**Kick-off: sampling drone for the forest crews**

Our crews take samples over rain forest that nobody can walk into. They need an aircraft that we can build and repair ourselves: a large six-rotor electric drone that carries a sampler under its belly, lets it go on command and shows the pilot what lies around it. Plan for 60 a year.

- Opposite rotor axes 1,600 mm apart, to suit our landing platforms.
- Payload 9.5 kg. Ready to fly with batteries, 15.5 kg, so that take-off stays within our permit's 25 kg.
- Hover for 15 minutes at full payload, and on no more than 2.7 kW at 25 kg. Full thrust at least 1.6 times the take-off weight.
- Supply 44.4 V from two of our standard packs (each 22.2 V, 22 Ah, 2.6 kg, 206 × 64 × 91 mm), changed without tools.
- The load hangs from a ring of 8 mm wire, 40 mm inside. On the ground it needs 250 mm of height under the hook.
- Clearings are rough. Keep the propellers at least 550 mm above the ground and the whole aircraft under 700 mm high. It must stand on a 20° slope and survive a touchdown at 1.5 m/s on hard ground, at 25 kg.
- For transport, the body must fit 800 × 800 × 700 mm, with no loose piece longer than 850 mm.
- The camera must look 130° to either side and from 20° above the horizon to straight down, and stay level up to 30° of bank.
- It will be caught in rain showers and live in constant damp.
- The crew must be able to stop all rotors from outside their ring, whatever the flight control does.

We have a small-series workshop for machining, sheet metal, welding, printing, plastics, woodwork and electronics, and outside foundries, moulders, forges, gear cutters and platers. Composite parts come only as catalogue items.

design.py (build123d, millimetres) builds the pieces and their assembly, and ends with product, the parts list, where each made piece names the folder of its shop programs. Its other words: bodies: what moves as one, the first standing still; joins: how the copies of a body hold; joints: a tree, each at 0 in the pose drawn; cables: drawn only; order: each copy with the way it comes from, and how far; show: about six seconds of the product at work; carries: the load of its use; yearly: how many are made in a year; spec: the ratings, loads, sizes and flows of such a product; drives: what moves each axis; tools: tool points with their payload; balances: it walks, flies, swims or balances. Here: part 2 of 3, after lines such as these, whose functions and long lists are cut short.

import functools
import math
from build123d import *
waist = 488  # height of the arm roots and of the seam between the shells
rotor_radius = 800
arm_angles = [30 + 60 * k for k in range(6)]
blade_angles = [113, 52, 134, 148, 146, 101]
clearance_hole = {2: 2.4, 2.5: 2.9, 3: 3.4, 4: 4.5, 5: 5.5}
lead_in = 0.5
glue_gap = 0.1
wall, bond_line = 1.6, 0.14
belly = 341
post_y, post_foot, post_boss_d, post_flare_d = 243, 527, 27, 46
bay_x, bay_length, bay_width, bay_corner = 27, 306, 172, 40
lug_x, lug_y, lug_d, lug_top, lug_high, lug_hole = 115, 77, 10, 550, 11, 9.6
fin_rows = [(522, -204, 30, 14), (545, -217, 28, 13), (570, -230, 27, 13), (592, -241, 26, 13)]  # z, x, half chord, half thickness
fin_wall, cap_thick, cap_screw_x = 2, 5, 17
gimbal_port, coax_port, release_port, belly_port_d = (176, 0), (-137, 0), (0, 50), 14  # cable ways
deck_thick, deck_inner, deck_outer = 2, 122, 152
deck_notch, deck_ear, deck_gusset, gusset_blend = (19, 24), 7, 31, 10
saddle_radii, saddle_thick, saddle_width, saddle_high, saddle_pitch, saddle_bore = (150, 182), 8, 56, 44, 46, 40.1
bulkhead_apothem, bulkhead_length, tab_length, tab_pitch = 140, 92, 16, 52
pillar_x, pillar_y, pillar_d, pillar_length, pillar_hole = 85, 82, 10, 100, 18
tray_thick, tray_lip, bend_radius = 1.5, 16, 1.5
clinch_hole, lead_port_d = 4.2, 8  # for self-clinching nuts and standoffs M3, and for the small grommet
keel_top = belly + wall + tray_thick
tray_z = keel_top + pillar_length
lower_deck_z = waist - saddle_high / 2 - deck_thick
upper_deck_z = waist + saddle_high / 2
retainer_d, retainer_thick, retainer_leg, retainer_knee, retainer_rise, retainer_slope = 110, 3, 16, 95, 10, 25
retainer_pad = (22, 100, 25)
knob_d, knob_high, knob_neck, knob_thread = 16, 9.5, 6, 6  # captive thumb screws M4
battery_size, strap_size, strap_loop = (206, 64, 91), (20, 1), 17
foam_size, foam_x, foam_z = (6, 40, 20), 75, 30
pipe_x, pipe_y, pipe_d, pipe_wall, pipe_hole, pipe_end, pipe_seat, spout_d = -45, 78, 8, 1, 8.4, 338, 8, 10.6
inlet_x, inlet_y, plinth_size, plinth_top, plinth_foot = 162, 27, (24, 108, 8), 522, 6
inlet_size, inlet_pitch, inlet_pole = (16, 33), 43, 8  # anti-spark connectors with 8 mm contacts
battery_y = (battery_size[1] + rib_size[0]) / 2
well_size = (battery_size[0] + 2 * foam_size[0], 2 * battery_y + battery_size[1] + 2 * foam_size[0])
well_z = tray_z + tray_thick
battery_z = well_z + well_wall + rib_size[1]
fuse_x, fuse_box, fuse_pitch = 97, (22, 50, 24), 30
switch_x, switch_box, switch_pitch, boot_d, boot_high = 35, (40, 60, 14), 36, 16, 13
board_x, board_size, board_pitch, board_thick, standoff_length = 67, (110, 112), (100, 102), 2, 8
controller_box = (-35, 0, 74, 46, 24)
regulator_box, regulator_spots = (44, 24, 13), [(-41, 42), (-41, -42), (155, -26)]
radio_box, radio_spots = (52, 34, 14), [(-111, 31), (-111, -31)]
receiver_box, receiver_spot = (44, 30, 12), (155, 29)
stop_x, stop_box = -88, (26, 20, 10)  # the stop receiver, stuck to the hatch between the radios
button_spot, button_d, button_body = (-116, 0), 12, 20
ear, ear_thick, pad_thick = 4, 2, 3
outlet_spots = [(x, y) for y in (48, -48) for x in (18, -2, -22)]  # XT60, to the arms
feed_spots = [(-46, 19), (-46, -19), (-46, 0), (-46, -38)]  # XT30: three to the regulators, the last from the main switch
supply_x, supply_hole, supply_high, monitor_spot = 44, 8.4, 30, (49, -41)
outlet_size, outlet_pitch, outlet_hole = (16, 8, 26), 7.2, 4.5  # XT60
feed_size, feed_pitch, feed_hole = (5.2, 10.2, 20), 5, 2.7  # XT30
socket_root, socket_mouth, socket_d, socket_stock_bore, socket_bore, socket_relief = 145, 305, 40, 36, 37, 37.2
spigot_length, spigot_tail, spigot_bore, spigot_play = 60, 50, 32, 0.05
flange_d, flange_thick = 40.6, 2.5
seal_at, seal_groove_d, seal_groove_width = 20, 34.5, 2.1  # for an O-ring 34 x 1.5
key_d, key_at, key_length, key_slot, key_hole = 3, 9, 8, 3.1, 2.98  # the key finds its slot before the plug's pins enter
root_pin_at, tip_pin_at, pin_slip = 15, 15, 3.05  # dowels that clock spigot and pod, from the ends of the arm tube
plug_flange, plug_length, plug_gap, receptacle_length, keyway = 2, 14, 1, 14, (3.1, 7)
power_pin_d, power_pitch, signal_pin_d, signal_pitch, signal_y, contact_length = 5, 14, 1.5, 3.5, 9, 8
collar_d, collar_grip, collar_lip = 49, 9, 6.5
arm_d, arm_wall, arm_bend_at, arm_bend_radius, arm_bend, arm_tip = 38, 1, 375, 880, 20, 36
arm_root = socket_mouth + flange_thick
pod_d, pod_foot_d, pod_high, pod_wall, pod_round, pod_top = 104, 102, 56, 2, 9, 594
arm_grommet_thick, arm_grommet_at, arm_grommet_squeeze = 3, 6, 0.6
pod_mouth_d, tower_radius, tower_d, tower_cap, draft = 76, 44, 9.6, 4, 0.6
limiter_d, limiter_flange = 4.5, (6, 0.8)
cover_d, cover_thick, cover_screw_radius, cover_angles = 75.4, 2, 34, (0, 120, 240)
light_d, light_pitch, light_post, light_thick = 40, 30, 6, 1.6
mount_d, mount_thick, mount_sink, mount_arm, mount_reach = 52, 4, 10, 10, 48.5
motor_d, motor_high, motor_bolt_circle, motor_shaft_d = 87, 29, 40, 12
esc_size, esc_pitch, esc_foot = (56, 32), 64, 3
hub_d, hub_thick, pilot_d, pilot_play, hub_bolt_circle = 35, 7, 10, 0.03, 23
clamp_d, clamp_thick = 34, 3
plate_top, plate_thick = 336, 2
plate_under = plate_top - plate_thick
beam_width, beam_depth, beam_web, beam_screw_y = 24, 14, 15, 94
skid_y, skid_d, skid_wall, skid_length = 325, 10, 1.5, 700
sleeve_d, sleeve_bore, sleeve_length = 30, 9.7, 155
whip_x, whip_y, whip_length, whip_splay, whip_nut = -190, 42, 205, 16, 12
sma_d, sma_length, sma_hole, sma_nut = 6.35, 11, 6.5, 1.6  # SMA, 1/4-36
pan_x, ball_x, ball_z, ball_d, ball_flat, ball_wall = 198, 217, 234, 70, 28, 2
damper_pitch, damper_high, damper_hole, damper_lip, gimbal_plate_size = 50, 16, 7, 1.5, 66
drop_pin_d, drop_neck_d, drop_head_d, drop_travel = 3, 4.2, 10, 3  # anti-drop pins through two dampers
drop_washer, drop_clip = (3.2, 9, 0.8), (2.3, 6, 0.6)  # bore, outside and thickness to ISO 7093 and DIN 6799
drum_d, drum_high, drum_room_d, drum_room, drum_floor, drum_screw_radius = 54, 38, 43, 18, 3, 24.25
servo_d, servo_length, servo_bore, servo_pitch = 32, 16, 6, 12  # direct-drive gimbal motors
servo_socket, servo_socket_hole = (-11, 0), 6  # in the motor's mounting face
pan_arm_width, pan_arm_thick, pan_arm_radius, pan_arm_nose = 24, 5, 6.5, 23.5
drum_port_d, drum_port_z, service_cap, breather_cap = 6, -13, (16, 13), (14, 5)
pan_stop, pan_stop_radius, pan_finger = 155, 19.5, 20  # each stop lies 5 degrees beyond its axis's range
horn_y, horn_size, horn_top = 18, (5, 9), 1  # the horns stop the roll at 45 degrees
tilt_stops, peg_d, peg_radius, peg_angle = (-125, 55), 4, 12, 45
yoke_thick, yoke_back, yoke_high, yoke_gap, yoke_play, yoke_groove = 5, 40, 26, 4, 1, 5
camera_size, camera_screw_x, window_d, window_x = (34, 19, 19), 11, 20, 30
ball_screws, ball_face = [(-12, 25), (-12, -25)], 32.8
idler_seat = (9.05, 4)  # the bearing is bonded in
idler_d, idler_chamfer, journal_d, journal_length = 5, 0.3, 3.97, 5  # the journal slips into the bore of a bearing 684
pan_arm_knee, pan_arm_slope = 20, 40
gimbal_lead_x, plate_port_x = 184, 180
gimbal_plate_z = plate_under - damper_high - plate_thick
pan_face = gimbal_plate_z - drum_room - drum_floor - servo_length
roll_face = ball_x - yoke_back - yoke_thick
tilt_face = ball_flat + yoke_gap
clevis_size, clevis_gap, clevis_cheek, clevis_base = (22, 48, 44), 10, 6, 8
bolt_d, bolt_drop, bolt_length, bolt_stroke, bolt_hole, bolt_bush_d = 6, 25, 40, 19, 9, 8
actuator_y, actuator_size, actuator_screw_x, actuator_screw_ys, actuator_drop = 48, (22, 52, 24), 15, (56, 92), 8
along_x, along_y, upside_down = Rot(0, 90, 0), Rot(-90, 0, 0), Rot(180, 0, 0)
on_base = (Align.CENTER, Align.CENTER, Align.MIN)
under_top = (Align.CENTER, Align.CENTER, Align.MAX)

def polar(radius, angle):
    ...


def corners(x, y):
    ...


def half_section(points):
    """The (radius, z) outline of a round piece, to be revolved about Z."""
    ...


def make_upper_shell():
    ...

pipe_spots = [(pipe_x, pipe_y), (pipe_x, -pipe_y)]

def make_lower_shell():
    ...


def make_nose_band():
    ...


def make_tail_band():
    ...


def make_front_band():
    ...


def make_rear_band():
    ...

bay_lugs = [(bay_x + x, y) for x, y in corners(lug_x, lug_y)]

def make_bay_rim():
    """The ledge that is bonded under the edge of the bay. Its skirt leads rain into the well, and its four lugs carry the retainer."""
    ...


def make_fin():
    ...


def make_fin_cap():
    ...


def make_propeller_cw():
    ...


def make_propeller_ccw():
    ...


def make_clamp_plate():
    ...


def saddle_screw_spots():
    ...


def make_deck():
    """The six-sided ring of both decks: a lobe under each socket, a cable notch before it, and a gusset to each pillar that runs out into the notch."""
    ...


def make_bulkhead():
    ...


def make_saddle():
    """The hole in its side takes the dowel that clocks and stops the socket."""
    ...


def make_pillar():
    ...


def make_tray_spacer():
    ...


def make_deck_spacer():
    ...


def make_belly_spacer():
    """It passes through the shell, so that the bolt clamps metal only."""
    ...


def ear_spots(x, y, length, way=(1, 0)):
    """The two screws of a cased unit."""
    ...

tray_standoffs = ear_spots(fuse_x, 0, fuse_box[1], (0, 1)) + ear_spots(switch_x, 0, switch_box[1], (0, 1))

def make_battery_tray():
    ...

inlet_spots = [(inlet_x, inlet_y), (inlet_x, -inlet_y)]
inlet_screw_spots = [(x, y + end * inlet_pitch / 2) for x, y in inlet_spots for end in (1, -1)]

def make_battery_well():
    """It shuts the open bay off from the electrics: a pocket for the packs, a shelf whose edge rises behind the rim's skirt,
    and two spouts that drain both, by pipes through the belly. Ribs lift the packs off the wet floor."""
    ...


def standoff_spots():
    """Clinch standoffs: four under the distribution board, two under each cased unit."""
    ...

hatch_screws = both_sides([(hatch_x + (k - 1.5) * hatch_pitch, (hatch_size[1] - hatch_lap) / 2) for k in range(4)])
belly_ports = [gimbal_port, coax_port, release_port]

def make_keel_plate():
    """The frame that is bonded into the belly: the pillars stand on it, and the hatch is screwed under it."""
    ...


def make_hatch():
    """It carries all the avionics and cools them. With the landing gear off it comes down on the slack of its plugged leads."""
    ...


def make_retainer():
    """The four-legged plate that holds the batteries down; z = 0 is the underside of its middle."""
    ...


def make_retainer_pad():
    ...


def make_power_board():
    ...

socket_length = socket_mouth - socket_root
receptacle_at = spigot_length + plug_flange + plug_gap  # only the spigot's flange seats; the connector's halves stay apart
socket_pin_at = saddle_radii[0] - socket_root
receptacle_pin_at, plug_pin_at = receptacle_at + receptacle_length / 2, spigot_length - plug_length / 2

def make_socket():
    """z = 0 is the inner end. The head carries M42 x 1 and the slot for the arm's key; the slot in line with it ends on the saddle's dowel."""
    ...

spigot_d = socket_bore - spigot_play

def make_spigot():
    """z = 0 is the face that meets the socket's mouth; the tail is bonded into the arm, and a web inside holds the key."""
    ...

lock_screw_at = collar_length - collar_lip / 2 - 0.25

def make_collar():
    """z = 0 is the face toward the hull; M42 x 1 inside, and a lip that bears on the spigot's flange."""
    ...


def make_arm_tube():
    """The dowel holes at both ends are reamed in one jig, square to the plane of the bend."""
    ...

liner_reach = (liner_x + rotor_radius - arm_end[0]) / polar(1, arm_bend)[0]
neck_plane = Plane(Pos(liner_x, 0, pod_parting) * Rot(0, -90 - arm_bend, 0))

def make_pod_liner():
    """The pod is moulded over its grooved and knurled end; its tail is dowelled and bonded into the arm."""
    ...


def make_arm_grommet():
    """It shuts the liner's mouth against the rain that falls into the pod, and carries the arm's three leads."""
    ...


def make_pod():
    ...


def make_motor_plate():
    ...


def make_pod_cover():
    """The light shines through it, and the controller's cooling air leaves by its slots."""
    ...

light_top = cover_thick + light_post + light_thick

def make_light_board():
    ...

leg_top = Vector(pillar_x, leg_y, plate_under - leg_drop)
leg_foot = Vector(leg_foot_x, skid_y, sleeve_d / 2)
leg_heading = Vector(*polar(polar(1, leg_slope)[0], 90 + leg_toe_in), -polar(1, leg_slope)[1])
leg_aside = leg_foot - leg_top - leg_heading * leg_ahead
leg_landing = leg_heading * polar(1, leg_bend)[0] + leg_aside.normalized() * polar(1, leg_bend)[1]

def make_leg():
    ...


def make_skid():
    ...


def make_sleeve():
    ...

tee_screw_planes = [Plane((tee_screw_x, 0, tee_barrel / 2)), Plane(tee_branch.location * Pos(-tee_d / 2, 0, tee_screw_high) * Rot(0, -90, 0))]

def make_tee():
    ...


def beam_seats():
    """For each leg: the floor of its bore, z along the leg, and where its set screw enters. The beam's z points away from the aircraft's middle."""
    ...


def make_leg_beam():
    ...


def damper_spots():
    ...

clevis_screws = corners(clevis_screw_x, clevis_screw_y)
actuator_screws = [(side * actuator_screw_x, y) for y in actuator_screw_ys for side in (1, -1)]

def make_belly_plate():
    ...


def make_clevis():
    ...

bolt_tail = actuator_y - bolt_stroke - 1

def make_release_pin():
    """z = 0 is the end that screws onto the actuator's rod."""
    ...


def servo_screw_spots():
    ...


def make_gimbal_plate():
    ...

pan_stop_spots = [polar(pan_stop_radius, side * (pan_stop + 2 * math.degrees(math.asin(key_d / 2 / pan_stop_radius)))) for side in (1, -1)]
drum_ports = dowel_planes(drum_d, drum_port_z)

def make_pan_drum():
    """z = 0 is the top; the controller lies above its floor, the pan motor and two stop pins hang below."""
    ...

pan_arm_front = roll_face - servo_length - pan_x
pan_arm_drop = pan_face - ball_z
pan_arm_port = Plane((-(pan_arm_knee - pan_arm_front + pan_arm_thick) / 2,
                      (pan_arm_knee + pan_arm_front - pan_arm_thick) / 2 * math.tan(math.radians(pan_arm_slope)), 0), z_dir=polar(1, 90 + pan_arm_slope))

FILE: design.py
def pan_arm_outline():
    """Side view: the origin is on the pan motor's face, the roll motor stands on the upright leg."""
    back, slope, t = pan_arm_front - pan_arm_thick, math.tan(math.radians(pan_arm_slope)), pan_arm_thick
    shift, heel = t * math.tan(math.radians(pan_arm_slope / 2)), -pan_arm_drop - pan_arm_width / 2
    outer = [(-pan_arm_knee, 0), (back, (back + pan_arm_knee) * slope)]
    inner = [(pan_arm_front, (pan_arm_front + pan_arm_knee - shift) * slope - t), (shift - pan_arm_knee, -t)]
    with BuildSketch() as side:
        Polygon((pan_arm_nose - pan_arm_width / 2, 0), *outer, (back, heel), (pan_arm_front, heel), *inner, (pan_arm_nose - pan_arm_width / 2, -t), align=None)
        for bends, radius in ((outer, pan_arm_radius + t), (inner, pan_arm_radius)):
            fillet([side.vertices().sort_by_distance(corner)[0] for corner in bends], radius)
    return side.sketch


def make_pan_arm():
    """Its round nose carries the finger that meets the drum's stop pins."""
    side, upright = pan_arm_outline(), Plane((pan_arm_front, -pan_arm_drop, 0), (0, -1, 0), (1, 0, 0))
    with BuildPart() as arm:
        extrude(side, amount=pan_arm_width / 2, both=True)
        with Locations(Plane.XZ):
            with Locations((pan_arm_nose - pan_arm_width / 2, 0)):
                Cylinder(pan_arm_width / 2, pan_arm_thick, align=on_base)
            with Locations((pan_stop_radius, 0)):
                Hole(key_hole / 2, pan_arm_thick)
        for face in (Plane.XZ, upright):
            with Locations(face):
                Hole(servo_bore / 2, pan_arm_thick)
                with Locations(servo_screw_spots()):
                    Hole(clearance_hole[2.5] / 2, pan_arm_thick)
        with Locations(upright), Locations(servo_socket):
            Hole(servo_socket_hole / 2, pan_arm_thick)
        with Locations(pan_arm_port):
            Hole(servo_bore / 2, pan_arm_thick + 1)
    return arm.part


def make_yoke():
    """The origin is the ball's centre; the tilt motor stands in the left cheek, the idler pin and the stop for the ball's peg in the right.
    The two horns meet the edges of the pan arm."""
    peg_half = math.degrees(math.asin(peg_d / 2 / peg_radius))
    low, high = peg_angle + tilt_stops[0] - peg_half, peg_angle + tilt_stops[1] + peg_half
    with BuildPart() as yoke:
        with BuildSketch():
            RectangleRounded(2 * (yoke_back + yoke_thick), 2 * (tilt_face + yoke_thick), 18 + yoke_thick)
            RectangleRounded(2 * yoke_back, 2 * tilt_face, 18, mode=Mode.SUBTRACT)
            split(bisect_by=Plane.YZ, keep=Keep.BOTTOM)
        extrude(amount=yoke_high / 2, both=True)
        with Locations(Plane.XZ), Locations((0, 0, tilt_face + yoke_thick / 2), (0, 0, -tilt_face - yoke_thick / 2)):
            Cylinder(servo_d / 2, yoke_thick)
        with BuildSketch(Plane.XZ.offset(tilt_face)):
            Circle(servo_d / 2)
            Polygon((0, 0), *[polar(servo_d, angle) for angle in (low, (low + high) / 2, high)], align=None, mode=Mode.SUBTRACT)
            Circle(idler_d / 2 + ball_wall)
        extrude(amount=yoke_play - yoke_gap)
        with BuildSketch(Plane.YZ.offset(-yoke_back - 1)):
            with Locations((0, horn_top - horn_size[1] / 2)), GridLocations(2 * horn_y + horn_size[0], 0, 2, 1):
                Rectangle(*horn_size)
        extrude(amount=-yoke_thick - servo_length - pan_arm_thick + 2)
        with Locations(Plane.YZ.offset(-yoke_back)):
            Hole(servo_bore / 2, yoke_thick)
            with Locations(servo_screw_spots()):
                Hole(clearance_hole[2.5] / 2, yoke_thick)
        with Locations(Plane.XZ.offset(-tilt_face)):
            with Locations(servo_screw_spots()):
                Hole(clearance_hole[2.5] / 2, yoke_thick)
            with Locations((-14, 0)):
                Box(33, yoke_groove, 5, mode=Mode.SUBTRACT)  # cable groove
        with Locations(Plane.XZ.offset(tilt_face)):
            Hole((idler_d + glue_gap) / 2, yoke_thick)
    return yoke.part


idler_length = yoke_thick + yoke_gap


def make_idler_pin():
    """z = 0 is the shoulder, which stops on the bearing's inner ring. It goes in by finger and is bonded, so no press loads the ball or the tilt motor."""
    with BuildPart() as pin:
        Cylinder(idler_d / 2, idler_length, align=under_top)
        chamfer(pin.edges().sort_by(Axis.Z)[-1], idler_chamfer)
        Cylinder(journal_d / 2, journal_length, align=on_base)
        chamfer(pin.edges().sort_by(Axis.Z)[-1], lead_in)
        chamfer(pin.edges().sort_by(Axis.Z)[0], lead_in)
    return pin.part


def ball_half(side):
    """The shell on that side of the camera, with its screw bosses and half of the window's groove."""
    outside = Plane((0, 0, 0), (1, 0, 0), (0, side, 0))
    with BuildPart() as solid:
        Sphere(ball_d / 2, rotation=(-90 * side, 0, 0))
        with Locations(outside), Locations((ball_face - ball_d / 2, 0)):
            Box(ball_d, ball_d + 2, ball_flat, align=on_base, mode=Mode.INTERSECT)
    with BuildPart() as room:
        Sphere(ball_d / 2 - ball_wall, rotation=(-90 * side, 0, 0))
        with Locations((window_x - ball_wall - ball_d / 2, 0, 0)):
            Box(ball_d, 2 * (ball_flat - ball_wall), ball_d, mode=Mode.INTERSECT)
        with Locations([(x, 0, z) for x, z in ball_screws]):
            Cylinder(4, ball_d, rotation=(90, 0, 0), mode=Mode.SUBTRACT)
        if side > 0:
            with Locations(outside.offset(tilt_face - servo_length - ball_wall)):
                Cylinder(servo_d / 2 + 1 + ball_wall, ball_flat, align=on_base, mode=Mode.SUBTRACT)
        else:
            with BuildSketch(outside.offset(camera_size[1] / 2)):
                SlotCenterToCenter(2 * camera_screw_x, 13)
            extrude(amount=ball_flat, mode=Mode.SUBTRACT)
    with BuildPart() as half:
        add(solid.part)
        add(room.part, mode=Mode.SUBTRACT)
        with Locations(Plane.YZ.offset(window_x)):
            Hole(window_d / 2 - 1.5, 5)
            Cylinder(window_d / 2 + 0.3, 1.9, align=on_base, mode=Mode.SUBTRACT)
    return half.part


def make_ball_left():
    shell, floor = ball_half(1), tilt_face - servo_length
    with BuildPart() as half:
        add(shell)
        with Locations(Plane((0, floor, 0), (1, 0, 0), (0, 1, 0))):
            Cylinder(servo_d / 2 + 1, servo_length, align=on_base, mode=Mode.SUBTRACT)
            Hole(servo_bore / 2, ball_wall)
            with Locations(servo_socket):
                Hole(servo_socket_hole / 2, ball_wall)
            with Locations(servo_screw_spots()):
                Hole(clearance_hole[2.5] / 2, ball_wall)
        with Locations(Plane.XZ), Locations(ball_screws):
            Hole(0.875, 6)
    return half.part


def make_ball_right():
    shell = ball_half(-1)
    with BuildPart() as half:
        add(shell)
        with Locations(Plane.XZ.offset(ball_flat)):
            with Locations(polar(peg_radius, peg_angle)):
                Cylinder(peg_d / 2, yoke_gap - yoke_play, align=on_base)
            CounterBoreHole(3.5, idler_seat[0] / 2, idler_seat[1], 6)  # seat for a bearing 684
            with GridLocations(2 * camera_screw_x, 0, 2, 1):
                CounterBoreHole(clearance_hole[2] / 2, 2.3, ball_flat - camera_size[1] / 2 - 4)
            with Locations(ball_screws):
                CounterBoreHole(1.25, 2.4, ball_flat - 2)
    return half.part


# ---- Bought units ----


def make_motor_base():
    """z = 0 lies on the motor plate; the tube holds two bearings 6801."""
    section = half_section([(10.5, 0), (31, 0), (31, 3), (25, 4), (25, 7), (13.5, 7), (13.5, 21), (10.5, 21), (10.5, 16), (9.5, 16), (9.5, 8), (10.5, 8)])
    with BuildPart() as base:
        revolve(section)
        with PolarLocations(motor_bolt_circle / 2, 4, 45):
            Hole(2)
    return base.part


def make_motor_stator():
    """36 wound teeth on a spoked carrier."""
    with BuildPart() as stator:
        with BuildSketch(Plane.XY.offset(10)):
            Circle(29.5)
            with PolarLocations(34, 36):
                Rectangle(11.4, 2.6)
            Circle(13.5, mode=Mode.SUBTRACT)
            with PolarLocations(21.5, 6):
                Circle(5.5, mode=Mode.SUBTRACT)
        extrude(amount=10)
        with Locations((0, 0, 15)), PolarLocations(34.5, 36):
            Box(8, 4.8, 14)
    return stator.part


def make_motor_bell():
    """Back iron, spoked top, propeller seat and shaft."""
    r, shaft = motor_d / 2, motor_shaft_d / 2
    section = half_section([
        (0, 1), (7.4, 1), (7.4, 3), (shaft, 3), (shaft, 21), (7.4, 21), (7.4, 22), (16, 22), (18, 25), (r - 1.3, 24), (r - 1.3, 7), (r, 7),
        (r, 25.5), (r - 1.5, 27), (17, 27.5), (17, motor_high), (pilot_d / 2, motor_high), (pilot_d / 2, motor_high + 8), (pilot_d / 2 - 1, motor_high + 9), (0, motor_high + 9)])
    with BuildPart() as bell:
        revolve(section)
        with PolarLocations(29.5, 6):
            Hole(9.5)
        with PolarLocations(hub_bolt_circle / 2, 4, 45):
            Hole(1.5)
    return bell.part


def make_motor_magnets():
    """42 poles round the inside of the bell."""
    with BuildPart() as magnets:
        with BuildSketch(Plane.XY.offset(9)):
            Circle(motor_d / 2 - 1.3)
            Circle(motor_d / 2 - 3.3, mode=Mode.SUBTRACT)
            with PolarLocations(motor_d / 2 - 3, 42):
                Rectangle(2, 1, mode=Mode.SUBTRACT)
        extrude(amount=12)
    return magnets.part


def ring(bore, outside, width, align=on_base):
    with BuildPart() as part:
        Cylinder(outside / 2, width, align=align)
        Hole(bore / 2)
    return part.part


def make_esc_sink():
    """z = 0 lies on the motor plate's underside."""
    with BuildPart() as sink:
        with Locations((0, 0, -esc_foot)):
            Box(esc_size[1], esc_size[0], 3, align=under_top)
        with GridLocations(0, esc_pitch - 1, 1, 2):
            Box(9, 9, esc_foot + 3, align=under_top)
        with GridLocations(0, esc_pitch, 1, 2):
            Hole(clearance_hole[3] / 2)
    return sink.part


def make_esc_board():
    """Twelve transistors against the sink; capacitors, processor and gate driver below."""
    top = -esc_foot - 3
    with BuildPart() as board:
        with Locations((0, 0, top)), GridLocations(12, 8.5, 2, 6):
            Box(6, 5, 1.5, align=under_top)
        with Locations((0, 0, top - 1.5)):
            Box(esc_size[1], esc_size[0] - 4, 1.6, align=under_top)
        with Locations((0, 0, top - 3.1)):
            with GridLocations(14, 0, 2, 1):
                Box(7, 7, 1.2, align=under_top)
            with Locations((0, 0, -4.8)), GridLocations(0, 38, 1, 2):
                Cylinder(5, 20, rotation=(0, 90, 0))
    return board.part


def contact_spots():
    """Diameter and places of the power contacts, then of the signal contacts."""
    return [(power_pin_d, [(power_pitch / 2, 0), (-power_pitch / 2, 0)]), (signal_pin_d, [((k - 1.5) * signal_pitch, signal_y) for k in range(4)])]


def make_arm_plug():
    """Two power pins and four signal pins; z = 0 lies on the spigot's end, and the keyway takes the spigot's dowel."""
    with BuildPart() as plug:
        Cylinder(spigot_bore / 2 - 0.05, plug_length, align=on_base)
        chamfer(plug.edges().sort_by(Axis.Z)[-1], lead_in)
        with Locations((0, -spigot_bore / 2, plug_length)):
            Box(keyway[0], 2 * keyway[1], plug_length / 2 + key_d, align=under_top, mode=Mode.SUBTRACT)
        Cylinder(socket_bore / 2 - 1, plug_flange, align=under_top)
        for d, spots in contact_spots():
            with Locations(spots):
                Cylinder(d / 2, plug_flange + plug_gap + contact_length, align=under_top)
        chamfer(plug.edges().group_by(Axis.Z)[0], 0.4)
    return plug.part


def make_arm_receptacle():
    """z = 0 is its face; the end of its keyway stops on the socket's dowel. Its contacts float, and come out at the back."""
    with BuildPart() as receptacle:
        Cylinder(socket_bore / 2 - 0.05, receptacle_length, align=under_top)
        chamfer(receptacle.edges().filter_by(GeomType.CIRCLE), lead_in)
        with Locations((0, -socket_bore / 2)):
            Box(keyway[0], 2 * keyway[1], (receptacle_length + key_d) / 2, align=under_top, mode=Mode.SUBTRACT)
        for d, spots in contact_spots():
            with Locations(spots):
                CounterSinkHole(d / 2, d / 2 + 0.7, contact_length + 2, 90)
    return receptacle.part


def make_limiter():
    """The steel sleeve that takes the screw's clamp through a tower's cap; z = 0 lies under the cap."""
    with BuildPart() as sleeve:
        Cylinder(limiter_d / 2 + 0.02, tower_cap, align=on_base)
        Cylinder(limiter_flange[0] / 2, limiter_flange[1], align=under_top)
        Hole(1.6)
    return sleeve.part


def rounded_block(length, width, high, corner=2):
    with BuildPart() as block:
        with BuildSketch():
            RectangleRounded(length, width, corner)
        extrude(amount=high)
    return block.part


def outlet(size, pins, hole):
    """A mated pair of connectors; z = 0 lies on the board that its pins are soldered into."""
    with BuildPart() as pair:
        add(rounded_block(*size, 1))
        with Locations(pins):
            Cylinder(hole / 2 - 0.1, board_thick + 1, align=under_top)
    return pair.part


def grommet(hole, bore, grip):
    """Its groove starts at z = 0."""
    neck = hole / 2
    section = half_section([(bore / 2, -1.5), (neck, -1.5), (neck + 0.8, 0), (neck, 0), (neck, grip), (neck + 1.5, grip), (neck + 0.5, grip + 1.5), (bore / 2, grip + 1.5)])
    with BuildPart() as part:
        revolve(section)
    return part.part


def make_edge_guard():
    """Rubber channel bent into a cable notch; the origin is on the deck's underside, at the notch's mouth."""
    length, width = 2 * deck_notch[0], deck_notch[1]
    with BuildPart() as guard:
        with BuildSketch(Plane.XY.offset(-1)):
            RectangleRounded(length + 6, width + 6, 7)
            RectangleRounded(length - 2, width - 2, 3, mode=Mode.SUBTRACT)
        extrude(amount=deck_thick + 2)
        with BuildSketch():
            Rectangle(2 * length, 2 * width)
            RectangleRounded(length, width, 4, mode=Mode.SUBTRACT)
        extrude(amount=deck_thick, mode=Mode.SUBTRACT)
        split(bisect_by=Plane.YZ.offset(12))
    return guard.part


def make_fuse_holder():
    """The fuse lies on two studs under its lid; it is long along x."""
    width, length, high = fuse_box
    with BuildPart() as holder:
        add(rounded_block(length, width, high, 3))
        fillet(holder.edges().group_by(Axis.Z)[-1], 2)
        add(ears(length))
    return holder.part


def make_main_switch():
    """A potted bank of transistors; its two studs wear rubber boots."""
    width, length, high = switch_box
    with BuildPart() as switch:
        add(rounded_block(length, width, high, 3))
        with Locations((0, 0, high)), GridLocations(switch_pitch, 0, 2, 1):
            Cylinder(boot_d / 2, boot_high, align=on_base)
        fillet(switch.edges().group_by(Axis.Z)[-1], 2)
        add(ears(length))
    return switch.part


def make_cable_bush():
    """z = 0 is the underside of its flange."""
    with BuildPart() as bush:
        Cylinder(servo_bore / 2 - glue_gap / 2, pan_arm_thick - 0.2, align=under_top)
        Cylinder(servo_bore / 2 + 1.2, 0.8, align=on_base)
        Hole(servo_bore / 2 - 0.7)
    return bush.part


def make_battery():
    with BuildPart() as pack:
        Box(*battery_size, align=on_base)
        fillet(pack.edges(), 4)
    return pack.part


def make_strap():
    """It runs round the pack and stands up in a loop for two fingers."""
    width, high, t = battery_size[1], battery_size[2], strap_size[1]
    with BuildPart() as strap:
        with BuildSketch(Plane.YZ):
            for grow, mode in ((t, Mode.ADD), (0, Mode.SUBTRACT)):
                with Locations((0, high / 2)):
                    RectangleRounded(width + 2 * grow, high + 2 * grow, 4 + grow, mode=mode)
        extrude(amount=strap_size[0] / 2, both=True)
        with BuildSketch(Plane.YZ):
            with Locations((0, high)):
                Ellipse(width / 2 - 5, strap_loop)
                Ellipse(width / 2 - 5 - t, strap_loop - t, mode=Mode.SUBTRACT)
                Rectangle(width, 2 * strap_loop, align=(Align.CENTER, Align.MIN), mode=Mode.INTERSECT)
        extrude(amount=strap_size[0] / 2, both=True)
    return strap.part


def ears(length):
    with BuildPart() as bar:
        with BuildSketch():
            SlotCenterToCenter(length + 2 * ear, 7)
        extrude(amount=ear_thick)
        with Locations(ear_spots(0, 0, length)):
            Hole(clearance_hole[3] / 2)
    return bar.part


def cased_unit(length, width, high):
    """A cased board with two screw ears and a row of sockets on top."""
    with BuildPart() as unit:
        add([rounded_block(length, width, high), ears(length)])
        with Locations((0, 0, high)), GridLocations(length - 12, 0, 2, 1):
            Box(4, 12, 1.5, mode=Mode.SUBTRACT)
    return unit.part


def make_flight_controller():
    length, width, high = controller_box[2:]
    with BuildPart() as controller:
        Box(length, width, high - 8, align=on_base)
        Box(32, 30, high, align=on_base)
        fillet(controller.edges().filter_by(Axis.Z), 3)
        with Locations((0, 0, high - 8)), GridLocations(length - 18, 14, 2, 3):
            Box(9, 10, 1.5, mode=Mode.SUBTRACT)
    return controller.part


def make_controller_pad():
    return rounded_block(*controller_box[2:4], pad_thick, 3)


def make_battery_inlet():
    """A potted panel socket with a gasket under its flange; z = 0 lies on the well's plinth."""
    with BuildPart() as inlet:
        Box(*inlet_size, 12, align=under_top)
        with BuildSketch():
            RectangleRounded(inlet_size[0] + 4, inlet_pitch + 7, 3)
        extrude(amount=3)
        with GridLocations(0, inlet_pitch, 1, 2):
            Hole(clearance_hole[3] / 2)
        with Locations((0, 0, 3)):
            Box(inlet_size[0] - 2, inlet_size[1] - 2, 10, align=under_top, mode=Mode.SUBTRACT)
    return inlet.part


def make_battery_plug():
    with BuildPart() as plug:
        Box(inlet_size[0] - 1.94, inlet_size[1] - 1.94, 9, align=under_top)
        Box(*inlet_size, 18, align=on_base)
    return plug.part


def make_sma_jack():
    """Right-angle SMA bulkhead, 1/4-36; z = 0 bears on the panel."""
    with BuildPart() as jack:
        Box(9, 9, 5, align=on_base)
        Cylinder(sma_d / 2, sma_length, align=under_top)
        with Locations((5, 0, 2.6)):
            Cylinder(1.5, 5, rotation=(0, 90, 0))
    return jack.part


def make_helix_antenna():
    with BuildPart() as antenna:
        Cylinder(12.5, 68, align=on_base)
        fillet(antenna.edges().sort_by(Axis.Z)[-1], 3)
        Hole(5, 2)
        Hole(sma_d / 2, 10)
    return antenna.part


def make_whip_nut():
    """It screws onto the jack."""
    with BuildPart() as nut:
        Cylinder(5, whip_nut, align=under_top)
        chamfer(nut.edges().filter_by(GeomType.CIRCLE), lead_in)
        Hole(sma_d / 2, 8)
    return nut.part


def make_whip():
    """z = 0 is the top of its nut; the knuckle leans the rod outward."""
    with BuildPart() as whip:
        with Locations((0, 0, -whip_nut)):
            Cylinder(4.5, 6, align=under_top)
        with Locations((0, 0, -whip_nut - 9)):
            Sphere(6.5)
            with Locations(Rot(whip_splay, 0, 0)):
                Cone(2, 6, whip_length, align=under_top)
    return whip.part


def make_servo_case():
    """Fixed half of a gimbal motor, with its driver and encoder; z = 0 is its mounting face, which holds the keyed socket."""
    with BuildPart() as case:
        Cylinder(servo_d / 2, 6, align=on_base)
        Cylinder(servo_d / 2 - 2.5, servo_length - 4.5, align=on_base)
        Hole(4.5)
        with Locations(servo_screw_spots()):
            Hole(1.25, 4.5)
        with Locations(servo_socket):
            Box(3.5, 4.5, 3, align=on_base, mode=Mode.SUBTRACT)
    return case.part


def make_servo_output():
    r = servo_d / 2
    section = half_section([(servo_bore / 2, 0.5), (4.47, 0.5), (4.47, servo_length - 4.45), (6, servo_length - 4.45), (6, servo_length - 4), (r - 2, servo_length - 4),
                            (r - 2, 6.4), (r, 6.4), (r, servo_length), (servo_bore / 2, servo_length)])
    with BuildPart() as output:
        revolve(section)
        with Locations([(x, y, servo_length) for x, y in servo_screw_spots()]):
            Hole(1.25, 4)
    return output.part


def make_gimbal_controller():
    """A round board on two tapped posts; z = 0 lies on the gimbal plate's underside."""
    with BuildPart() as controller:
        with Locations((0, 0, -6)):
            Cylinder(19, 1.6, align=under_top)
            with Locations((0, 0, -1.6)), GridLocations(22, 0, 2, 1):
                Box(7, 7, 1.2, align=under_top)
        with PolarLocations(servo_pitch, 2, 90):
            Cylinder(2.5, 6, align=under_top)
            Hole(1.25, 5.5)
    return controller.part


def drum_plug(d, high):
    """A round head on a thread M6; z = 0 bears on the drum."""
    with BuildPart() as plug:
        Cylinder(d / 2, high, align=on_base)
        fillet(plug.edges().sort_by(Axis.Z)[-1], 2)
        Cylinder(drum_port_d / 2, 5, align=under_top)
    return plug.part


def make_camera():
    with BuildPart() as camera:
        Box(*camera_size)
        with Locations(Plane.YZ):
            Cylinder(8, window_x - 1, align=on_base)
        with Locations(Plane.XZ.offset(camera_size[1] / 2)), GridLocations(2 * camera_screw_x, 0, 2, 1):
            Hole(1, 5)
    return camera.part


def make_window():
    with BuildPart() as window:
        Cylinder(window_d / 2, 1.5, align=on_base)
    return window.part


def make_damper():
    """Silicone ball; each neck snaps into a plate. z = 0 lies on the lower one."""
    neck, t = damper_hole / 2, plate_thick
    half = [(2, -t - damper_lip), (neck + 0.5, -t - damper_lip), (neck + 1.2, -t), (neck, -t), (neck, 0), (5.5, 0), (7.5, 5)]
    section = half_section(half + [(r, damper_high - z) for r, z in half[::-1]] + [(2, damper_high - 2), (5.5, damper_high - 6), (5.5, 6), (2, 2)])
    with BuildPart() as damper:
        revolve(section)
    return damper.part


drop_grip = damper_high + 2 * (plate_thick + damper_lip) + drop_travel + drop_washer[2] + drop_clip[2]


def make_anti_drop_pin():
    """z = 0 lies on the damper, which grips its neck. The gimbal floats on the dampers, and lands on the pin's washer before they pull out."""
    r, neck, groove, head, seat = drop_pin_d / 2, drop_neck_d / 2, drop_clip[0] / 2, drop_head_d / 2, plate_thick + damper_lip
    flank = drop_clip[2] + 0.05 - drop_grip
    section = half_section([
        (0, 1), (0, -drop_grip - 3), (r - lead_in, -drop_grip - 3), (r, -drop_grip - 2), (r, -drop_grip), (groove, -drop_grip),
        (groove, flank), (r, flank), (r, -seat - 1), (neck, -seat), (neck, 0), (head, 0), (head, 1)])
    with BuildPart() as pin:
        revolve(section)
    return pin.part


def make_anti_drop_clip():
    """Its mouth opens toward -y."""
    groove, outside, thick = drop_clip
    with BuildPart() as clip:
        with BuildSketch():
            Circle(outside / 2)
            Circle(groove / 2, mode=Mode.SUBTRACT)
            Rectangle(0.85 * groove, outside, align=(Align.CENTER, Align.MAX), mode=Mode.SUBTRACT)
        extrude(amount=thick)
    return clip.part


def make_actuator_case():
    """z = 0 lies on its standoffs; the rod leaves toward -y."""
    with BuildPart() as case:
        with Locations((0, actuator_y + actuator_size[1] / 2)):
            Box(*actuator_size, align=under_top)
        fillet(case.edges().filter_by(Axis.Y), 3)
        with BuildSketch(), Locations([(0, y) for y in actuator_screw_ys]):
            SlotCenterToCenter(2 * actuator_screw_x, 8)
        extrude(amount=-ear_thick)
        with Locations(Plane((0, actuator_y, actuator_drop - bolt_drop), z_dir=(0, -1, 0))):
            Hole(bolt_d / 2 + 0.03, actuator_size[1] - 2)
        with Locations(actuator_screws):
            Hole(clearance_hole[3] / 2)
    return case.part


def make_actuator_rod():
    """z = 0 is the shoulder behind its M3 stud."""
    with BuildPart() as rod:
        Cylinder(bolt_d / 2, 48, align=under_top)
        Cylinder(1.5, 6, align=on_base)
    return rod.part


def make_stop_button():
    """z = 0 is the back of its bezel; its body is threaded M12 x 0.75."""
    with BuildPart() as button:
        Cylinder(button_d / 2, button_body, align=on_base)
        with GridLocations(0, 4, 1, 2):
            Box(2, 0.6, button_body + 5, align=on_base)
        Cylinder(button_d / 2 + 2, 2, align=under_top)
        Cylinder(button_d / 2 - 1, 4.5, align=under_top)
    return button.part


def make_thumb_screw():
    """Its neck turns freely in the retainer's foot; the thread beyond the neck keeps it there."""
    with BuildPart() as knob:
        with Locations((0, 0, knob_high)):
            Cylinder(knob_d / 2, 3.5, align=under_top)
            with PolarLocations(knob_d / 2, 18):
                Cylinder(0.6, 3.5, align=under_top, mode=Mode.SUBTRACT)
        Cylinder(knob_d / 4, knob_high, align=on_base)
        Cylinder(1.5, knob_neck, align=under_top)
        with Locations((0, 0, -knob_neck)):
            Cylinder(2, knob_thread, align=under_top)
        chamfer(knob.edges().sort_by(Axis.Z)[0], lead_in)
    return knob.part


# ---- Standard parts: the origin is where the head bears, the shank points to -z ----


def screw(d, length, head, key):
    """head: its outline as (radius, z) from the rim upward; key: across flats."""
    top = head[-1][1]
    section = half_section([(0, -length), (0.38 * d, -length), (d / 2, 0.12 * d - length), (d / 2, 0), *head, (0, top)])
    with BuildPart() as part:
        revolve(section)
        with BuildSketch(Plane.XY.offset(top)):
            RegularPolygon(key / 2, 6, major_radius=False)
        extrude(amount=-0.55 * top, mode=Mode.SUBTRACT)
    return part.part


def button_screw(d, length):
    r, high = {2.5: (2.35, 1.4), 3: (2.85, 1.65), 4: (3.8, 2.2), 5: (4.75, 2.75)}[d]
    return screw(d, length, [(r, 0), (r, 0.15 * high), (0.88 * r, 0.45 * high), (0.45 * r, high)], {2.5: 1.5, 3: 2, 4: 2.5, 5: 3}[d])


def cap_screw(d, length):
    r = {2: 1.9, 3: 2.75, 5: 4.25}[d]
    return screw(d, length, [(r, 0), (r, 0.9 * d), (0.9 * r, d)], {2: 1.5, 3: 2.5, 5: 4}[d])


def tapping_screw(d, length):
    section = half_section([(0, -length), (0.1 * d, -length), (d / 2, 0.8 * d - length), (d / 2, 0), (0.95 * d, 0), (0.95 * d, 0.48 * d), (0.62 * d, 0.83 * d), (0, 0.83 * d)])
    with BuildPart() as part:
        revolve(section)
        with Locations(Pos(0, 0, 0.83 * d), Pos(0, 0, 0.83 * d) * Rot(0, 0, 90)):
            Box(d, 0.2 * d, 0.8 * d, mode=Mode.SUBTRACT)
    return part.part


def set_screw(d, length):
    with BuildPart() as part:
        Cylinder(d / 2, length, align=under_top)
        chamfer(part.edges().sort_by(Axis.Z)[0], 0.12 * d)
        with BuildSketch():
            RegularPolygon(d / 4, 6, major_radius=False)
        extrude(amount=-0.4 * length, mode=Mode.SUBTRACT)
    return part.part


def thin_nut(d, flats, high):
    with BuildPart() as part:
        with BuildSketch():
            RegularPolygon(flats / 2, 6, major_radius=False)
        extrude(amount=high)
        Hole(d / 2)
    return part.part


def clinch_nut():
    with BuildPart() as part:
        Cylinder(3.15, 1.5, align=on_base)
        Cylinder(clinch_hole / 2, 0.9, align=under_top)
        Hole(1.5)
    return part.part


def dowel(d, length):
    with BuildPart() as part:
        Cylinder(d / 2, length, align=on_base)
        chamfer(part.edges().filter_by(GeomType.CIRCLE), d / 10)
    return part.part


# ---- Places ----

arm_places = [Pos(0, 0, waist) * Rot(0, 0, angle) for angle in arm_angles]
mouths = [arm * Pos(socket_mouth, 0, 0) * along_x for arm in arm_places]
hands = [1, -1] * 3  # clockwise arms have their key on one side and anticlockwise ones on the other, so that none fits the wrong socket
couplings = [mouth * Rot(0, 0, 90 * hand) for mouth, hand in zip(mouths, hands)]
pods = [arm * Pos(rotor_radius, 0, pod_top - waist) for arm in arm_places]
motors = [pod * Pos(0, 0, -mount_sink) for pod in pods]
mount_unders = [motor * Pos(0, 0, -mount_thick) for motor in motors]
covers = [pod * Pos(0, 0, -pod_high) for pod in pods]
bells = [Pos(*polar(rotor_radius, angle), pod_top - mount_sink) * Rot(0, 0, blade) for angle, blade in zip(arm_angles, blade_angles)]
quarters = [(1, 1), (-1, 1), (-1, -1), (1, -1)]
hatch_z = belly + wall - tray_thick
standoff_top = hatch_z + standoff_length
tray_mount_z = well_z - standoff_length
actuator_z = plate_under - actuator_drop
board_top = standoff_top + board_thick
retainer_z = lug_top + retainer_rise
fin_top = Pos(fin_rows[-1][1], 0, fin_rows[-1][0])
drum = Pos(pan_x, 0, gimbal_plate_z)
drop_pins = [Pos(pan_x, 0, plate_top + damper_lip) * Rot(0, 0, angle) * Pos(*damper_spots()[0]) for angle in (0, 180)]
ball = Pos(ball_x, 0, ball_z)
pan_base = Pos(pan_x, 0, pan_face + servo_length) * upside_down
roll_base = Pos(roll_face - servo_length, 0, ball_z) * along_x
tilt_base = ball * Pos(0, tilt_face - servo_length, 0) * along_y
servo_bases = [pan_base, roll_base, tilt_base]
pan_arm_place = Pos(pan_x, 0, pan_face) * Plane.XZ.location
bushes = [pan_base * Pos(0, 0, servo_length + pan_arm_thick), pan_arm_place * pan_arm_port.location,
          *[roll_base * Pos(x, y, -pan_arm_thick) * upside_down for x, y in ((0, 0), servo_socket)]]
beams = [Plane((x, 0, plate_under), (0, math.copysign(1, x), 0), (math.copysign(1, x), 0, 0)).location for x in (pillar_x, -pillar_x)]
whips = [Pos(whip_x, side * whip_y, 0) * Rot(0, 0, 90 - 90 * side) for side in (1, -1)]


def sunk(place, radius, angle, z):
    """The place of a dowel that points at the axis of place, its outer end at radius."""
    return place * Rot(0, 0, angle) * Pos(radius, 0, z) * Rot(0, -90, 0)


arm_pins = [sunk(place, arm_d / 2 - 0.1, angle, z) for mouth, pod in zip(mouths, pods)
            for place, z in ((mouth, flange_thick + root_pin_at), (pod * neck_plane.location, liner_reach + tip_pin_at)) for angle in (90, 270)]


def mirrored(vector, quarter):
    return Vector(vector.X * quarter[0], vector.Y * quarter[1], vector.Z)


legs = [Plane(mirrored(leg_top, q), mirrored(leg_heading, q), mirrored(leg_aside, q)).location for q in quarters]
tees = [Plane(mirrored(leg_foot, q), (q[0], 0, 0), (0, -q[1] * leg_landing.Y, -leg_landing.Z)).location for q in quarters]
set_screws = [beam * plane.location for beam in beams for _, plane in beam_seats()]
tee_screws = [tee * plane.location for tee in tees for plane in tee_screw_planes]


def spread(places, spots, z=0, turn=Pos()):
    """For each place in turn, one location at each of its spots."""
    return [place * Pos(x, y, z) * turn for place in places for x, y in spots]


def bolt_circle(radius):
    return [polar(radius, 45 + 90 * k) for k in range(4)]


def copies(piece, places):
    return [place * piece for place in places]


if __name__ == "__main__":
    floor = [Pos()]
    button_m3x6, button_m3x8, button_m3x10 = button_screw(3, 6), button_screw(3, 8), button_screw(3, 10)
    button_m4x10, button_m25x6, button_m25x8 = button_screw(4, 10), button_screw(2.5, 6), button_screw(2.5, 8)
    small_tapping = tapping_screw(2.2, 6.5)
    pillars, posts = corners(pillar_x, pillar_y), [(0, post_y), (0, -post_y)]
    packs = [(0, battery_y), (0, -battery_y)]
    foam_spots = corners((well_size[0] - foam_size[0]) / 2, battery_y), corners(foam_x, (well_size[1] - foam_size[0]) / 2)
    other_wing = Pos(0, 0, 2 * waist) * upside_down
    deck, pin = make_deck(), dowel(key_d, key_length)
    saddle_screws = [(spot.position.X, spot.position.Y) for spot in saddle_screw_spots()]
    whip_spots = [(whip_x, whip_y), (whip_x, -whip_y)]
    light_screws = [(0, light_pitch / 2), (0, -light_pitch / 2)]
    regulator = cased_unit(*regulator_box)
    radio = cased_unit(*radio_box)
    sleeve = make_sleeve()
    assembly = Compound(children=[
        Pos() * make_upper_shell(),  # Upper shell-1
        Pos() * make_lower_shell(),  # Lower shell-1
        Pos() * make_battery_well(),  # Battery well-1
        Pos() * make_nose_band(),  # Nose band-1
        Pos() * make_tail_band(),  # Tail band-1
        *copies(make_front_band(), [Pos(), other_wing]),  # Front band
        *copies(make_rear_band(), [Pos(), other_wing]),  # Rear band

        Pos() * make_bay_rim(),  # Bay rim-1
        Pos() * make_fin(),  # Fin-1
        fin_top * make_fin_cap(),  # Fin cap-1
        *copies(small_tapping, spread([fin_top], [(cap_screw_x, 0), (-cap_screw_x, 0)], 2)),  # Cap screw
        fin_top * upside_down * rounded_block(20, 14, 5),  # Compass-1
        *copies(make_helix_antenna(), spread(floor, posts, post_foot)),  # Helix antenna
        *copies(make_sma_jack(), spread(floor, posts, post_foot - wall, upside_down) + spread(floor, whip_spots, plate_top)),  # SMA jack
        *copies(thin_nut(sma_d, 8, sma_nut), spread(floor, posts, post_foot) + spread(floor, whip_spots, plate_under - sma_nut)),  # SMA nut
        *copies(make_whip_nut(), spread(whips, [(0, 0)], plate_under - sma_nut)),  # Whip nut
        *copies(make_whip(), spread(whips, [(0, 0)], plate_under - sma_nut)),  # Whip antenna
        Pos(0, 0, lower_deck_z) * deck,  # Lower deck-1
        *copies(make_edge_guard(), spread(arm_places, [(deck_inner, 0)], lower_deck_z - waist)),  # Edge guard
        Pos(0, 0, upper_deck_z) * deck,  # Upper deck-1
        *copies(clinch_nut(), spread(floor, hatch_screws, keel_top) + spread(floor, clevis_screws, plate_top)),  # Clinch nut
        *copies(make_bulkhead(), [Plane((*polar(bulkhead_apothem - deck_thick / 2, 60 * k), waist), polar(1, 60 * k + 90), polar(1, 60 * k)).location for k in range(6)]),  # Bulkhead
        *copies(make_saddle(), [coupling * Pos(0, 0, r - saddle_thick / 2 - socket_mouth) for coupling in couplings for r in saddle_radii]),  # Saddle
        *copies(pin, [sunk(coupling, socket_relief / 2 + key_length, 180, socket_pin_at - socket_length) for coupling in couplings]),  # Saddle pin
        *copies(button_m3x8, spread(floor, saddle_screws, lower_deck_z, upside_down) + spread(floor, saddle_screws, upper_deck_z + deck_thick)),  # Deck screw
        *copies(make_socket(), spread(couplings, [(0, 0)], -socket_length)),  # Socket
        *copies(pin, [sunk(coupling, socket_d / 2 - 0.1, 270, -receptacle_pin_at) for coupling in couplings]),  # Receptacle pin
        *copies(make_arm_receptacle(), spread(couplings, [(0, 0)], -receptacle_at)),  # Arm receptacle
        *copies(make_tray_spacer(), spread(floor, pillars, tray_z + tray_thick)),  # Tray spacer
        Pos(0, 0, tray_z) * make_battery_tray(),  # Battery tray-1
        Pos(fuse_x, 0, tray_mount_z) * Rot(180, 0, 90) * make_fuse_holder(),  # Fuse holder-1
        Pos(switch_x, 0, tray_mount_z) * Rot(180, 0, 90) * make_main_switch(),  # Main switch-1
        *copies(button_m3x6, spread(floor, tray_standoffs, tray_mount_z - ear_thick, upside_down)),  # Holder screw
        *copies(ring(pipe_d - 2 * pipe_wall, pipe_d, well_z - pipe_end), spread(floor, pipe_spots, pipe_end)),  # Drain pipe
        *copies(rounded_block(*foam_size, 0.5), spread(floor, foam_spots[0], battery_z + foam_z) + spread(floor, foam_spots[1], battery_z + foam_z, Rot(0, 0, 90))),  # Well foam
        *copies(make_pillar(), spread(floor, pillars, keel_top)),  # Pillar
        *copies(make_deck_spacer(), spread(floor, pillars, lower_deck_z + deck_thick)),  # Deck spacer
        *copies(cap_screw(5, 80), spread(floor, pillars, upper_deck_z + deck_thick)),  # Deck bolt
        *copies(button_screw(5, 35), spread(floor, pillars, plate_under - beam_depth, upside_down)),  # Pillar bolt
        *copies(make_battery(), spread(floor, packs, battery_z)),  # Battery
        *copies(make_strap(), spread(floor, packs, battery_z)),  # Lifting strap
        *copies(make_battery_inlet(), spread(floor, inlet_spots, plinth_top)),  # Battery inlet
        *copies(ring(3, 4, 6, under_top), spread(floor, inlet_screw_spots, plinth_top)),  # Inlet insert
        *copies(button_m3x8, spread(floor, inlet_screw_spots, plinth_top + 3)),  # Inlet screw
        *copies(make_battery_plug(), spread(floor, inlet_spots, plinth_top + 3)),  # Battery plug
        Pos(*button_spot, hatch_z) * make_stop_button(),  # Arming button-1
        Pos(*button_spot, belly + wall) * thin_nut(button_d, 18, 6),  # Button nut-1
        Pos(bay_x, 0, retainer_z) * make_retainer(),  # Retainer-1
        Pos(bay_x, 0, retainer_z - retainer_pad[2]) * make_retainer_pad(),  # Retainer pad-1
        *copies(ring(4, 5, 8, under_top), spread(floor, bay_lugs, lug_top)),  # Rim insert
        *copies(make_thumb_screw(), spread(floor, bay_lugs, lug_top + retainer_thick)),  # Retainer screw
        Pos(0, 0, belly + wall) * make_keel_plate(),  # Keel plate-1
        Pos(0, 0, hatch_z) * make_hatch(),  # Hatch-1
        *copies(button_m3x6, spread(floor, hatch_screws, hatch_z, upside_down)),  # Hatch screw
        *copies(grommet(belly_port_d, 9, tray_thick), spread(floor, belly_ports, hatch_z)),  # Grommet
        *copies(ring(3, clinch_hole, standoff_length), spread(floor, standoff_spots(), hatch_z) + spread(floor, tray_standoffs, tray_mount_z)),  # Standoff
        *copies(button_m3x6, spread(floor, standoff_spots(), board_top)),  # Board screw
        Pos(board_x, 0, standoff_top) * make_power_board(),  # Power board-1
        Pos(board_x + supply_x, 0, board_top) * outlet((*inlet_size, supply_high), [(0, inlet_pole), (0, -inlet_pole)], supply_hole),  # Main outlet-1
        *copies(outlet(outlet_size, [(outlet_pitch / 2, 0), (-outlet_pitch / 2, 0)], outlet_hole), spread([Pos(board_x, 0)], outlet_spots, board_top)),  # Arm outlet
        *copies(outlet(feed_size, [(0, feed_pitch / 2), (0, -feed_pitch / 2)], feed_hole), spread([Pos(board_x, 0)], feed_spots, board_top)),  # Regulator outlet
        Pos(*controller_box[:2], belly + wall) * make_controller_pad(),  # Controller pad-1
        Pos(*controller_box[:2], belly + wall + pad_thick) * make_flight_controller(),  # Flight controller-1
        *copies(regulator, spread(floor, regulator_spots[:2], standoff_top)),  # Regulator 5 V
        Pos(*regulator_spots[2], standoff_top) * regulator,  # Regulator 12 V-1
        Pos(*radio_spots[0], standoff_top) * radio,  # Control radio-1
        Pos(*radio_spots[1], standoff_top) * radio,  # Video radio-1
        Pos(*receiver_spot, standoff_top) * cased_unit(*receiver_box),  # Satellite receiver-1
        Pos(stop_x, 0, belly + wall) * rounded_block(*stop_box),  # Stop receiver-1
        *copies(make_spigot(), couplings),  # Spigot
        *copies(pin, [sunk(coupling, socket_d / 2, 180, -key_at) for coupling in couplings]),  # Arm key
        *copies(pin, [sunk(coupling, spigot_d / 2 - 0.3, 270, -plug_pin_at) for coupling in couplings]),  # Plug pin
        *copies(pin, arm_pins),  # Arm pin
        *copies(Part() + Solid.make_torus(17.75, 0.75), spread(mouths, [(0, 0)], -seal_at)),  # Arm seal
        *copies(make_arm_plug(), spread(couplings, [(0, 0)], -spigot_length)),  # Arm plug
        *copies(make_collar(), spread(mouths, [(0, 0)], -collar_grip)),  # Collar
        *copies(cap_screw(3, 6), [mouth * Pos(0, -arm_d / 2 - 6, lock_screw_at - collar_grip) * Rot(90, 0, 0) for mouth in mouths]),  # Lock screw
        *copies(make_arm_tube(), spread(arm_places, [(arm_root, 0)])),  # Arm tube
        *copies(make_pod_liner(), [pod * neck_plane.location for pod in pods]),  # Pod liner
        *copies(make_arm_grommet(), [pod * neck_plane.offset(arm_grommet_at).location for pod in pods]),  # Arm grommet
        *copies(make_pod(), pods),  # Pod
        *copies(make_motor_plate(), mount_unders),  # Motor plate
        *copies(make_limiter(), spread(mount_unders, bolt_circle(tower_radius), -tower_cap)),  # Pod limiter
        *copies(button_m3x10, spread(mount_unders, bolt_circle(tower_radius), -tower_cap - limiter_flange[1], upside_down)),  # Pod screw
        *copies(make_motor_base(), motors),  # Motor base
        *copies(make_motor_stator(), motors),  # Motor stator
        *copies(ring(motor_shaft_d, 21, 5), [motor * Pos(0, 0, z) for motor in motors for z in (3, 16)]),  # Motor bearing
        *copies(make_motor_bell(), bells),  # Motor bell
        *copies(make_motor_magnets(), bells),  # Motor magnets
        *copies(button_m4x10, spread(mount_unders, bolt_circle(motor_bolt_circle / 2), 0, upside_down)),  # Motor screw
        *copies(make_esc_sink(), mount_unders),  # ESC sink
        *copies(make_esc_board(), mount_unders),  # ESC board
        *copies(button_m3x10, spread(mount_unders, [(0, esc_pitch / 2), (0, -esc_pitch / 2)], -esc_foot - 3, upside_down)),  # ESC screw
        *copies(make_pod_cover(), covers),  # Pod cover
        *copies(tapping_screw(2.9, 9.5), spread(covers, [polar(cover_screw_radius, angle) for angle in cover_angles], 0, upside_down)),  # Cover screw
        *copies(make_light_board(), spread(covers, [(0, 0)], light_top, upside_down)),  # Light board
        *copies(small_tapping, spread(covers, light_screws, light_top)),  # Light screw
        *copies(make_propeller_cw(), spread(bells[0::2], [(0, 0)], motor_high + hub_thick / 2)),  # Propeller CW
        *copies(make_propeller_ccw(), spread(bells[1::2], [(0, 0)], motor_high + hub_thick / 2)),  # Propeller CCW
        *copies(make_clamp_plate(), spread(bells, [(0, 0)], motor_high + hub_thick)),  # Clamp plate
        *copies(button_screw(3, 16), spread(bells, bolt_circle(hub_bolt_circle / 2), motor_high + hub_thick + clamp_thick)),  # Propeller screw
        Pos(0, 0, plate_under) * make_belly_plate(),  # Belly plate-1
        *copies(make_belly_spacer(), spread(floor, pillars, plate_top)),  # Belly spacer
        *copies(make_leg_beam(), beams),  # Leg beam
        *copies(button_m4x10, spread(floor, corners(pillar_x, beam_screw_y), plate_top)),  # Beam screw
        *copies(make_leg(), legs),  # Leg
        *copies(set_screw(3, 4), set_screws),  # Set screw
        *copies(set_screw(3, 3), tee_screws),  # Tee screw
        *copies(make_tee(), tees),  # Tee
        *copies(make_skid(), spread(floor, [(0, skid_y), (0, -skid_y)], leg_foot.Z, along_x)),  # Skid
        *copies(sleeve, spread(floor, [((skid_length - sleeve_length) / 2, y) for y in (skid_y, -skid_y)], leg_foot.Z, along_x)),  # Front sleeve
        *copies(sleeve, spread(floor, [((sleeve_length - skid_length) / 2, y) for y in (skid_y, -skid_y)], leg_foot.Z, along_x)),  # Rear sleeve
        Pos(0, 0, plate_under) * Plane.YZ.location * make_clevis(),  # Clevis-1
        *copies(ring(bolt_d + 0.05, bolt_bush_d + 0.04, clevis_cheek), spread(floor, [(0, clevis_gap / 2), (0, -clevis_gap / 2 - clevis_cheek)], plate_under - bolt_drop, along_y)),  # Pin bush
        *copies(button_screw(3, 12), spread(floor, clevis_screws, plate_under - clevis_base, upside_down)),  # Clevis screw
        *copies(ring(3, clinch_hole, plate_top - actuator_z), spread(floor, actuator_screws, actuator_z)),  # Actuator standoff
        Pos(0, 0, actuator_z) * make_actuator_case(),  # Actuator case-1
        *copies(button_m3x6, spread(floor, actuator_screws, actuator_z - ear_thick, upside_down)),  # Actuator screw
        Pos(0, bolt_tail, plate_under - bolt_drop) * Rot(90, 0, 0) * make_actuator_rod(),  # Actuator rod-1
        Pos(0, bolt_tail, plate_under - bolt_drop) * Rot(90, 0, 0) * make_release_pin(),  # Release pin-1
        *copies(make_damper(), spread([Pos(pan_x, 0)], damper_spots(), gimbal_plate_z + plate_thick)),  # Damper
        *copies(make_anti_drop_pin(), drop_pins),  # Anti-drop pin
        *copies(ring(*drop_washer), spread(drop_pins, [(0, 0)], drop_clip[2] - drop_grip)),  # Anti-drop washer
        *copies(make_anti_drop_clip(), spread(drop_pins, [(0, 0)], -drop_grip)),  # Anti-drop clip
        drum * make_gimbal_plate(),  # Gimbal plate-1
        Pos(gimbal_lead_x, 0, gimbal_plate_z) * grommet(lead_port_d, 5.6, plate_thick),  # Gimbal grommet-1
        drum * make_gimbal_controller(),  # Gimbal controller-1
        drum * make_pan_drum(),  # Pan drum-1
        *copies(pin, spread([drum], pan_stop_spots, -drum_room - key_length)),  # Pan stop
        drum * drum_ports[0].location * drum_plug(*service_cap),  # Service plug-1
        drum * drum_ports[1].location * drum_plug(*breather_cap),  # Breather-1
        *copies(button_m25x6, spread([Pos(pan_x, 0)], [polar(drum_screw_radius, 90 * k) for k in range(4)] + [(0, servo_pitch), (0, -servo_pitch)], gimbal_plate_z + plate_thick)
                + spread([pan_base], servo_screw_spots(), -drum_floor, upside_down)),  # Drum screw
        *copies(make_servo_case(), servo_bases),  # Gimbal motor case
        *copies(make_servo_output(), servo_bases),  # Gimbal motor output
        *copies(button_m25x8, spread(servo_bases, servo_screw_spots(), servo_length + yoke_thick) + spread([roll_base], servo_screw_spots(), -pan_arm_thick, upside_down)),  # Gimbal screw
        *copies(button_screw(2.5, 5), spread([tilt_base], servo_screw_spots(), -ball_wall, upside_down)),  # Tilt motor screw
        pan_arm_place * make_pan_arm(),  # Pan arm-1
        Pos(pan_x + pan_stop_radius, 0, pan_face - pan_arm_thick) * dowel(key_d, pan_finger),  # Pan finger-1
        *copies(make_cable_bush(), bushes),  # Cable bush
        ball * make_yoke(),  # Yoke-1
        ball * make_ball_left(),  # Ball left-1
        ball * make_ball_right(),  # Ball right-1
        *copies(small_tapping, spread([ball * Plane.XZ.location], ball_screws, 2)),  # Ball screw
        ball * make_camera(),  # Camera-1
        *copies(cap_screw(2, 8), spread([ball * Plane.XZ.location], [(camera_screw_x, 0), (-camera_screw_x, 0)], camera_size[1] / 2 + 4)),  # Camera screw
        ball * Pos(window_x, 0, 0) * along_x * make_window(),  # Window-1
        ball * Pos(0, -ball_flat, 0) * along_y * ring(5.6, 9, 4),  # Idler outer ring-1
        ball * Pos(0, -ball_flat, 0) * along_y * ring(4, 5.6, 4),  # Idler inner ring-1
        ball * Pos(0, -ball_flat, 0) * along_y * make_idler_pin(),  # Idler pin-1
    ])


# ---- Product ----


def named(piece, first, last=None):
    return [f"{piece}-{k}" for k in range(first, (last or first) + 1)]


def of_arm(piece, k, each=1):
    """The copies of a piece that belong to arm k, counted from 0."""
    return named(piece, k * each + 1, (k + 1) * each)


def propeller_of(k):
    return f"Propeller {'CCW' if k % 2 else 'CW'}-{k // 2 + 1}"


def direction(place, way=(0, 0, 1)):
    return [round(v, 5) for v in (place * Pos(*way)).position - place.position]


def put(pieces, way=(0, 0, 1), travel=20):
    return {"put": [pieces] if isinstance(pieces, str) else pieces, "from": list(way), "travel": travel}


def at(place, *point):
    return tuple((place * Pos(*point)).position)


def route(body, corner_points, d, place=Pos()):
    """Points and directions of a cable that runs straight between corners. Each is rounded to 3.3 d, or to its fourth number."""
    points = [Vector(at(place, *p[:3])) for p in corner_points]
    ways = [(b - a).normalized() for a, b in zip(points, points[1:])]
    stops = [(points[0], ways[0])]
    for given, corner, into, out in zip(corner_points[1:], points[1:], ways, ways[1:]):
        back = (given[3] if given[3:] else 3.3 * d) * math.tan(math.radians(into.get_angle(out)) / 2)
        stops += [(corner - into * back, into), (corner + out * back, out)]
    stops.append((points[-1], ways[-1]))
    stops = [stop for stop, before in zip(stops, [None] + stops) if not before or (stop[0] - before[0]).length > 0.3]
    return [[body, [round(v, 2) for v in point], [round(v, 3) for v in way]] for point, way in stops]


def cable(d, colour, points, place=Pos()):
    return {"d": d, "finish": f"{colour} rubber", "through": route("airframe", points, d, place)}


def pair(d, points, apart, place=Pos()):
    """A red and a black lead, one on each side of the way."""
    return [cable(d, colour, points, place * Pos(Vector(apart) * side)) for colour, side in (("red", 1), ("black", -1))]


def hop(start, end, high, *via):
    """Up out of one socket, across at a height over the belly, and down into another."""
    return [start, *[(x, y, belly + high) for x, y in (start[:2], *via, end[:2])], end]


def unit_port(spot, box, end, y=0):
    return spot[0] + end * (box[0] / 2 - 6), spot[1] + y, standoff_top + box[2] - 0.75


def controller_port(x, y):
    return controller_box[0] + x, y, belly + wall + pad_thick + controller_box[4] - 8.75


def down_into(port, high):
    return [(*port[:2], belly + high), port]
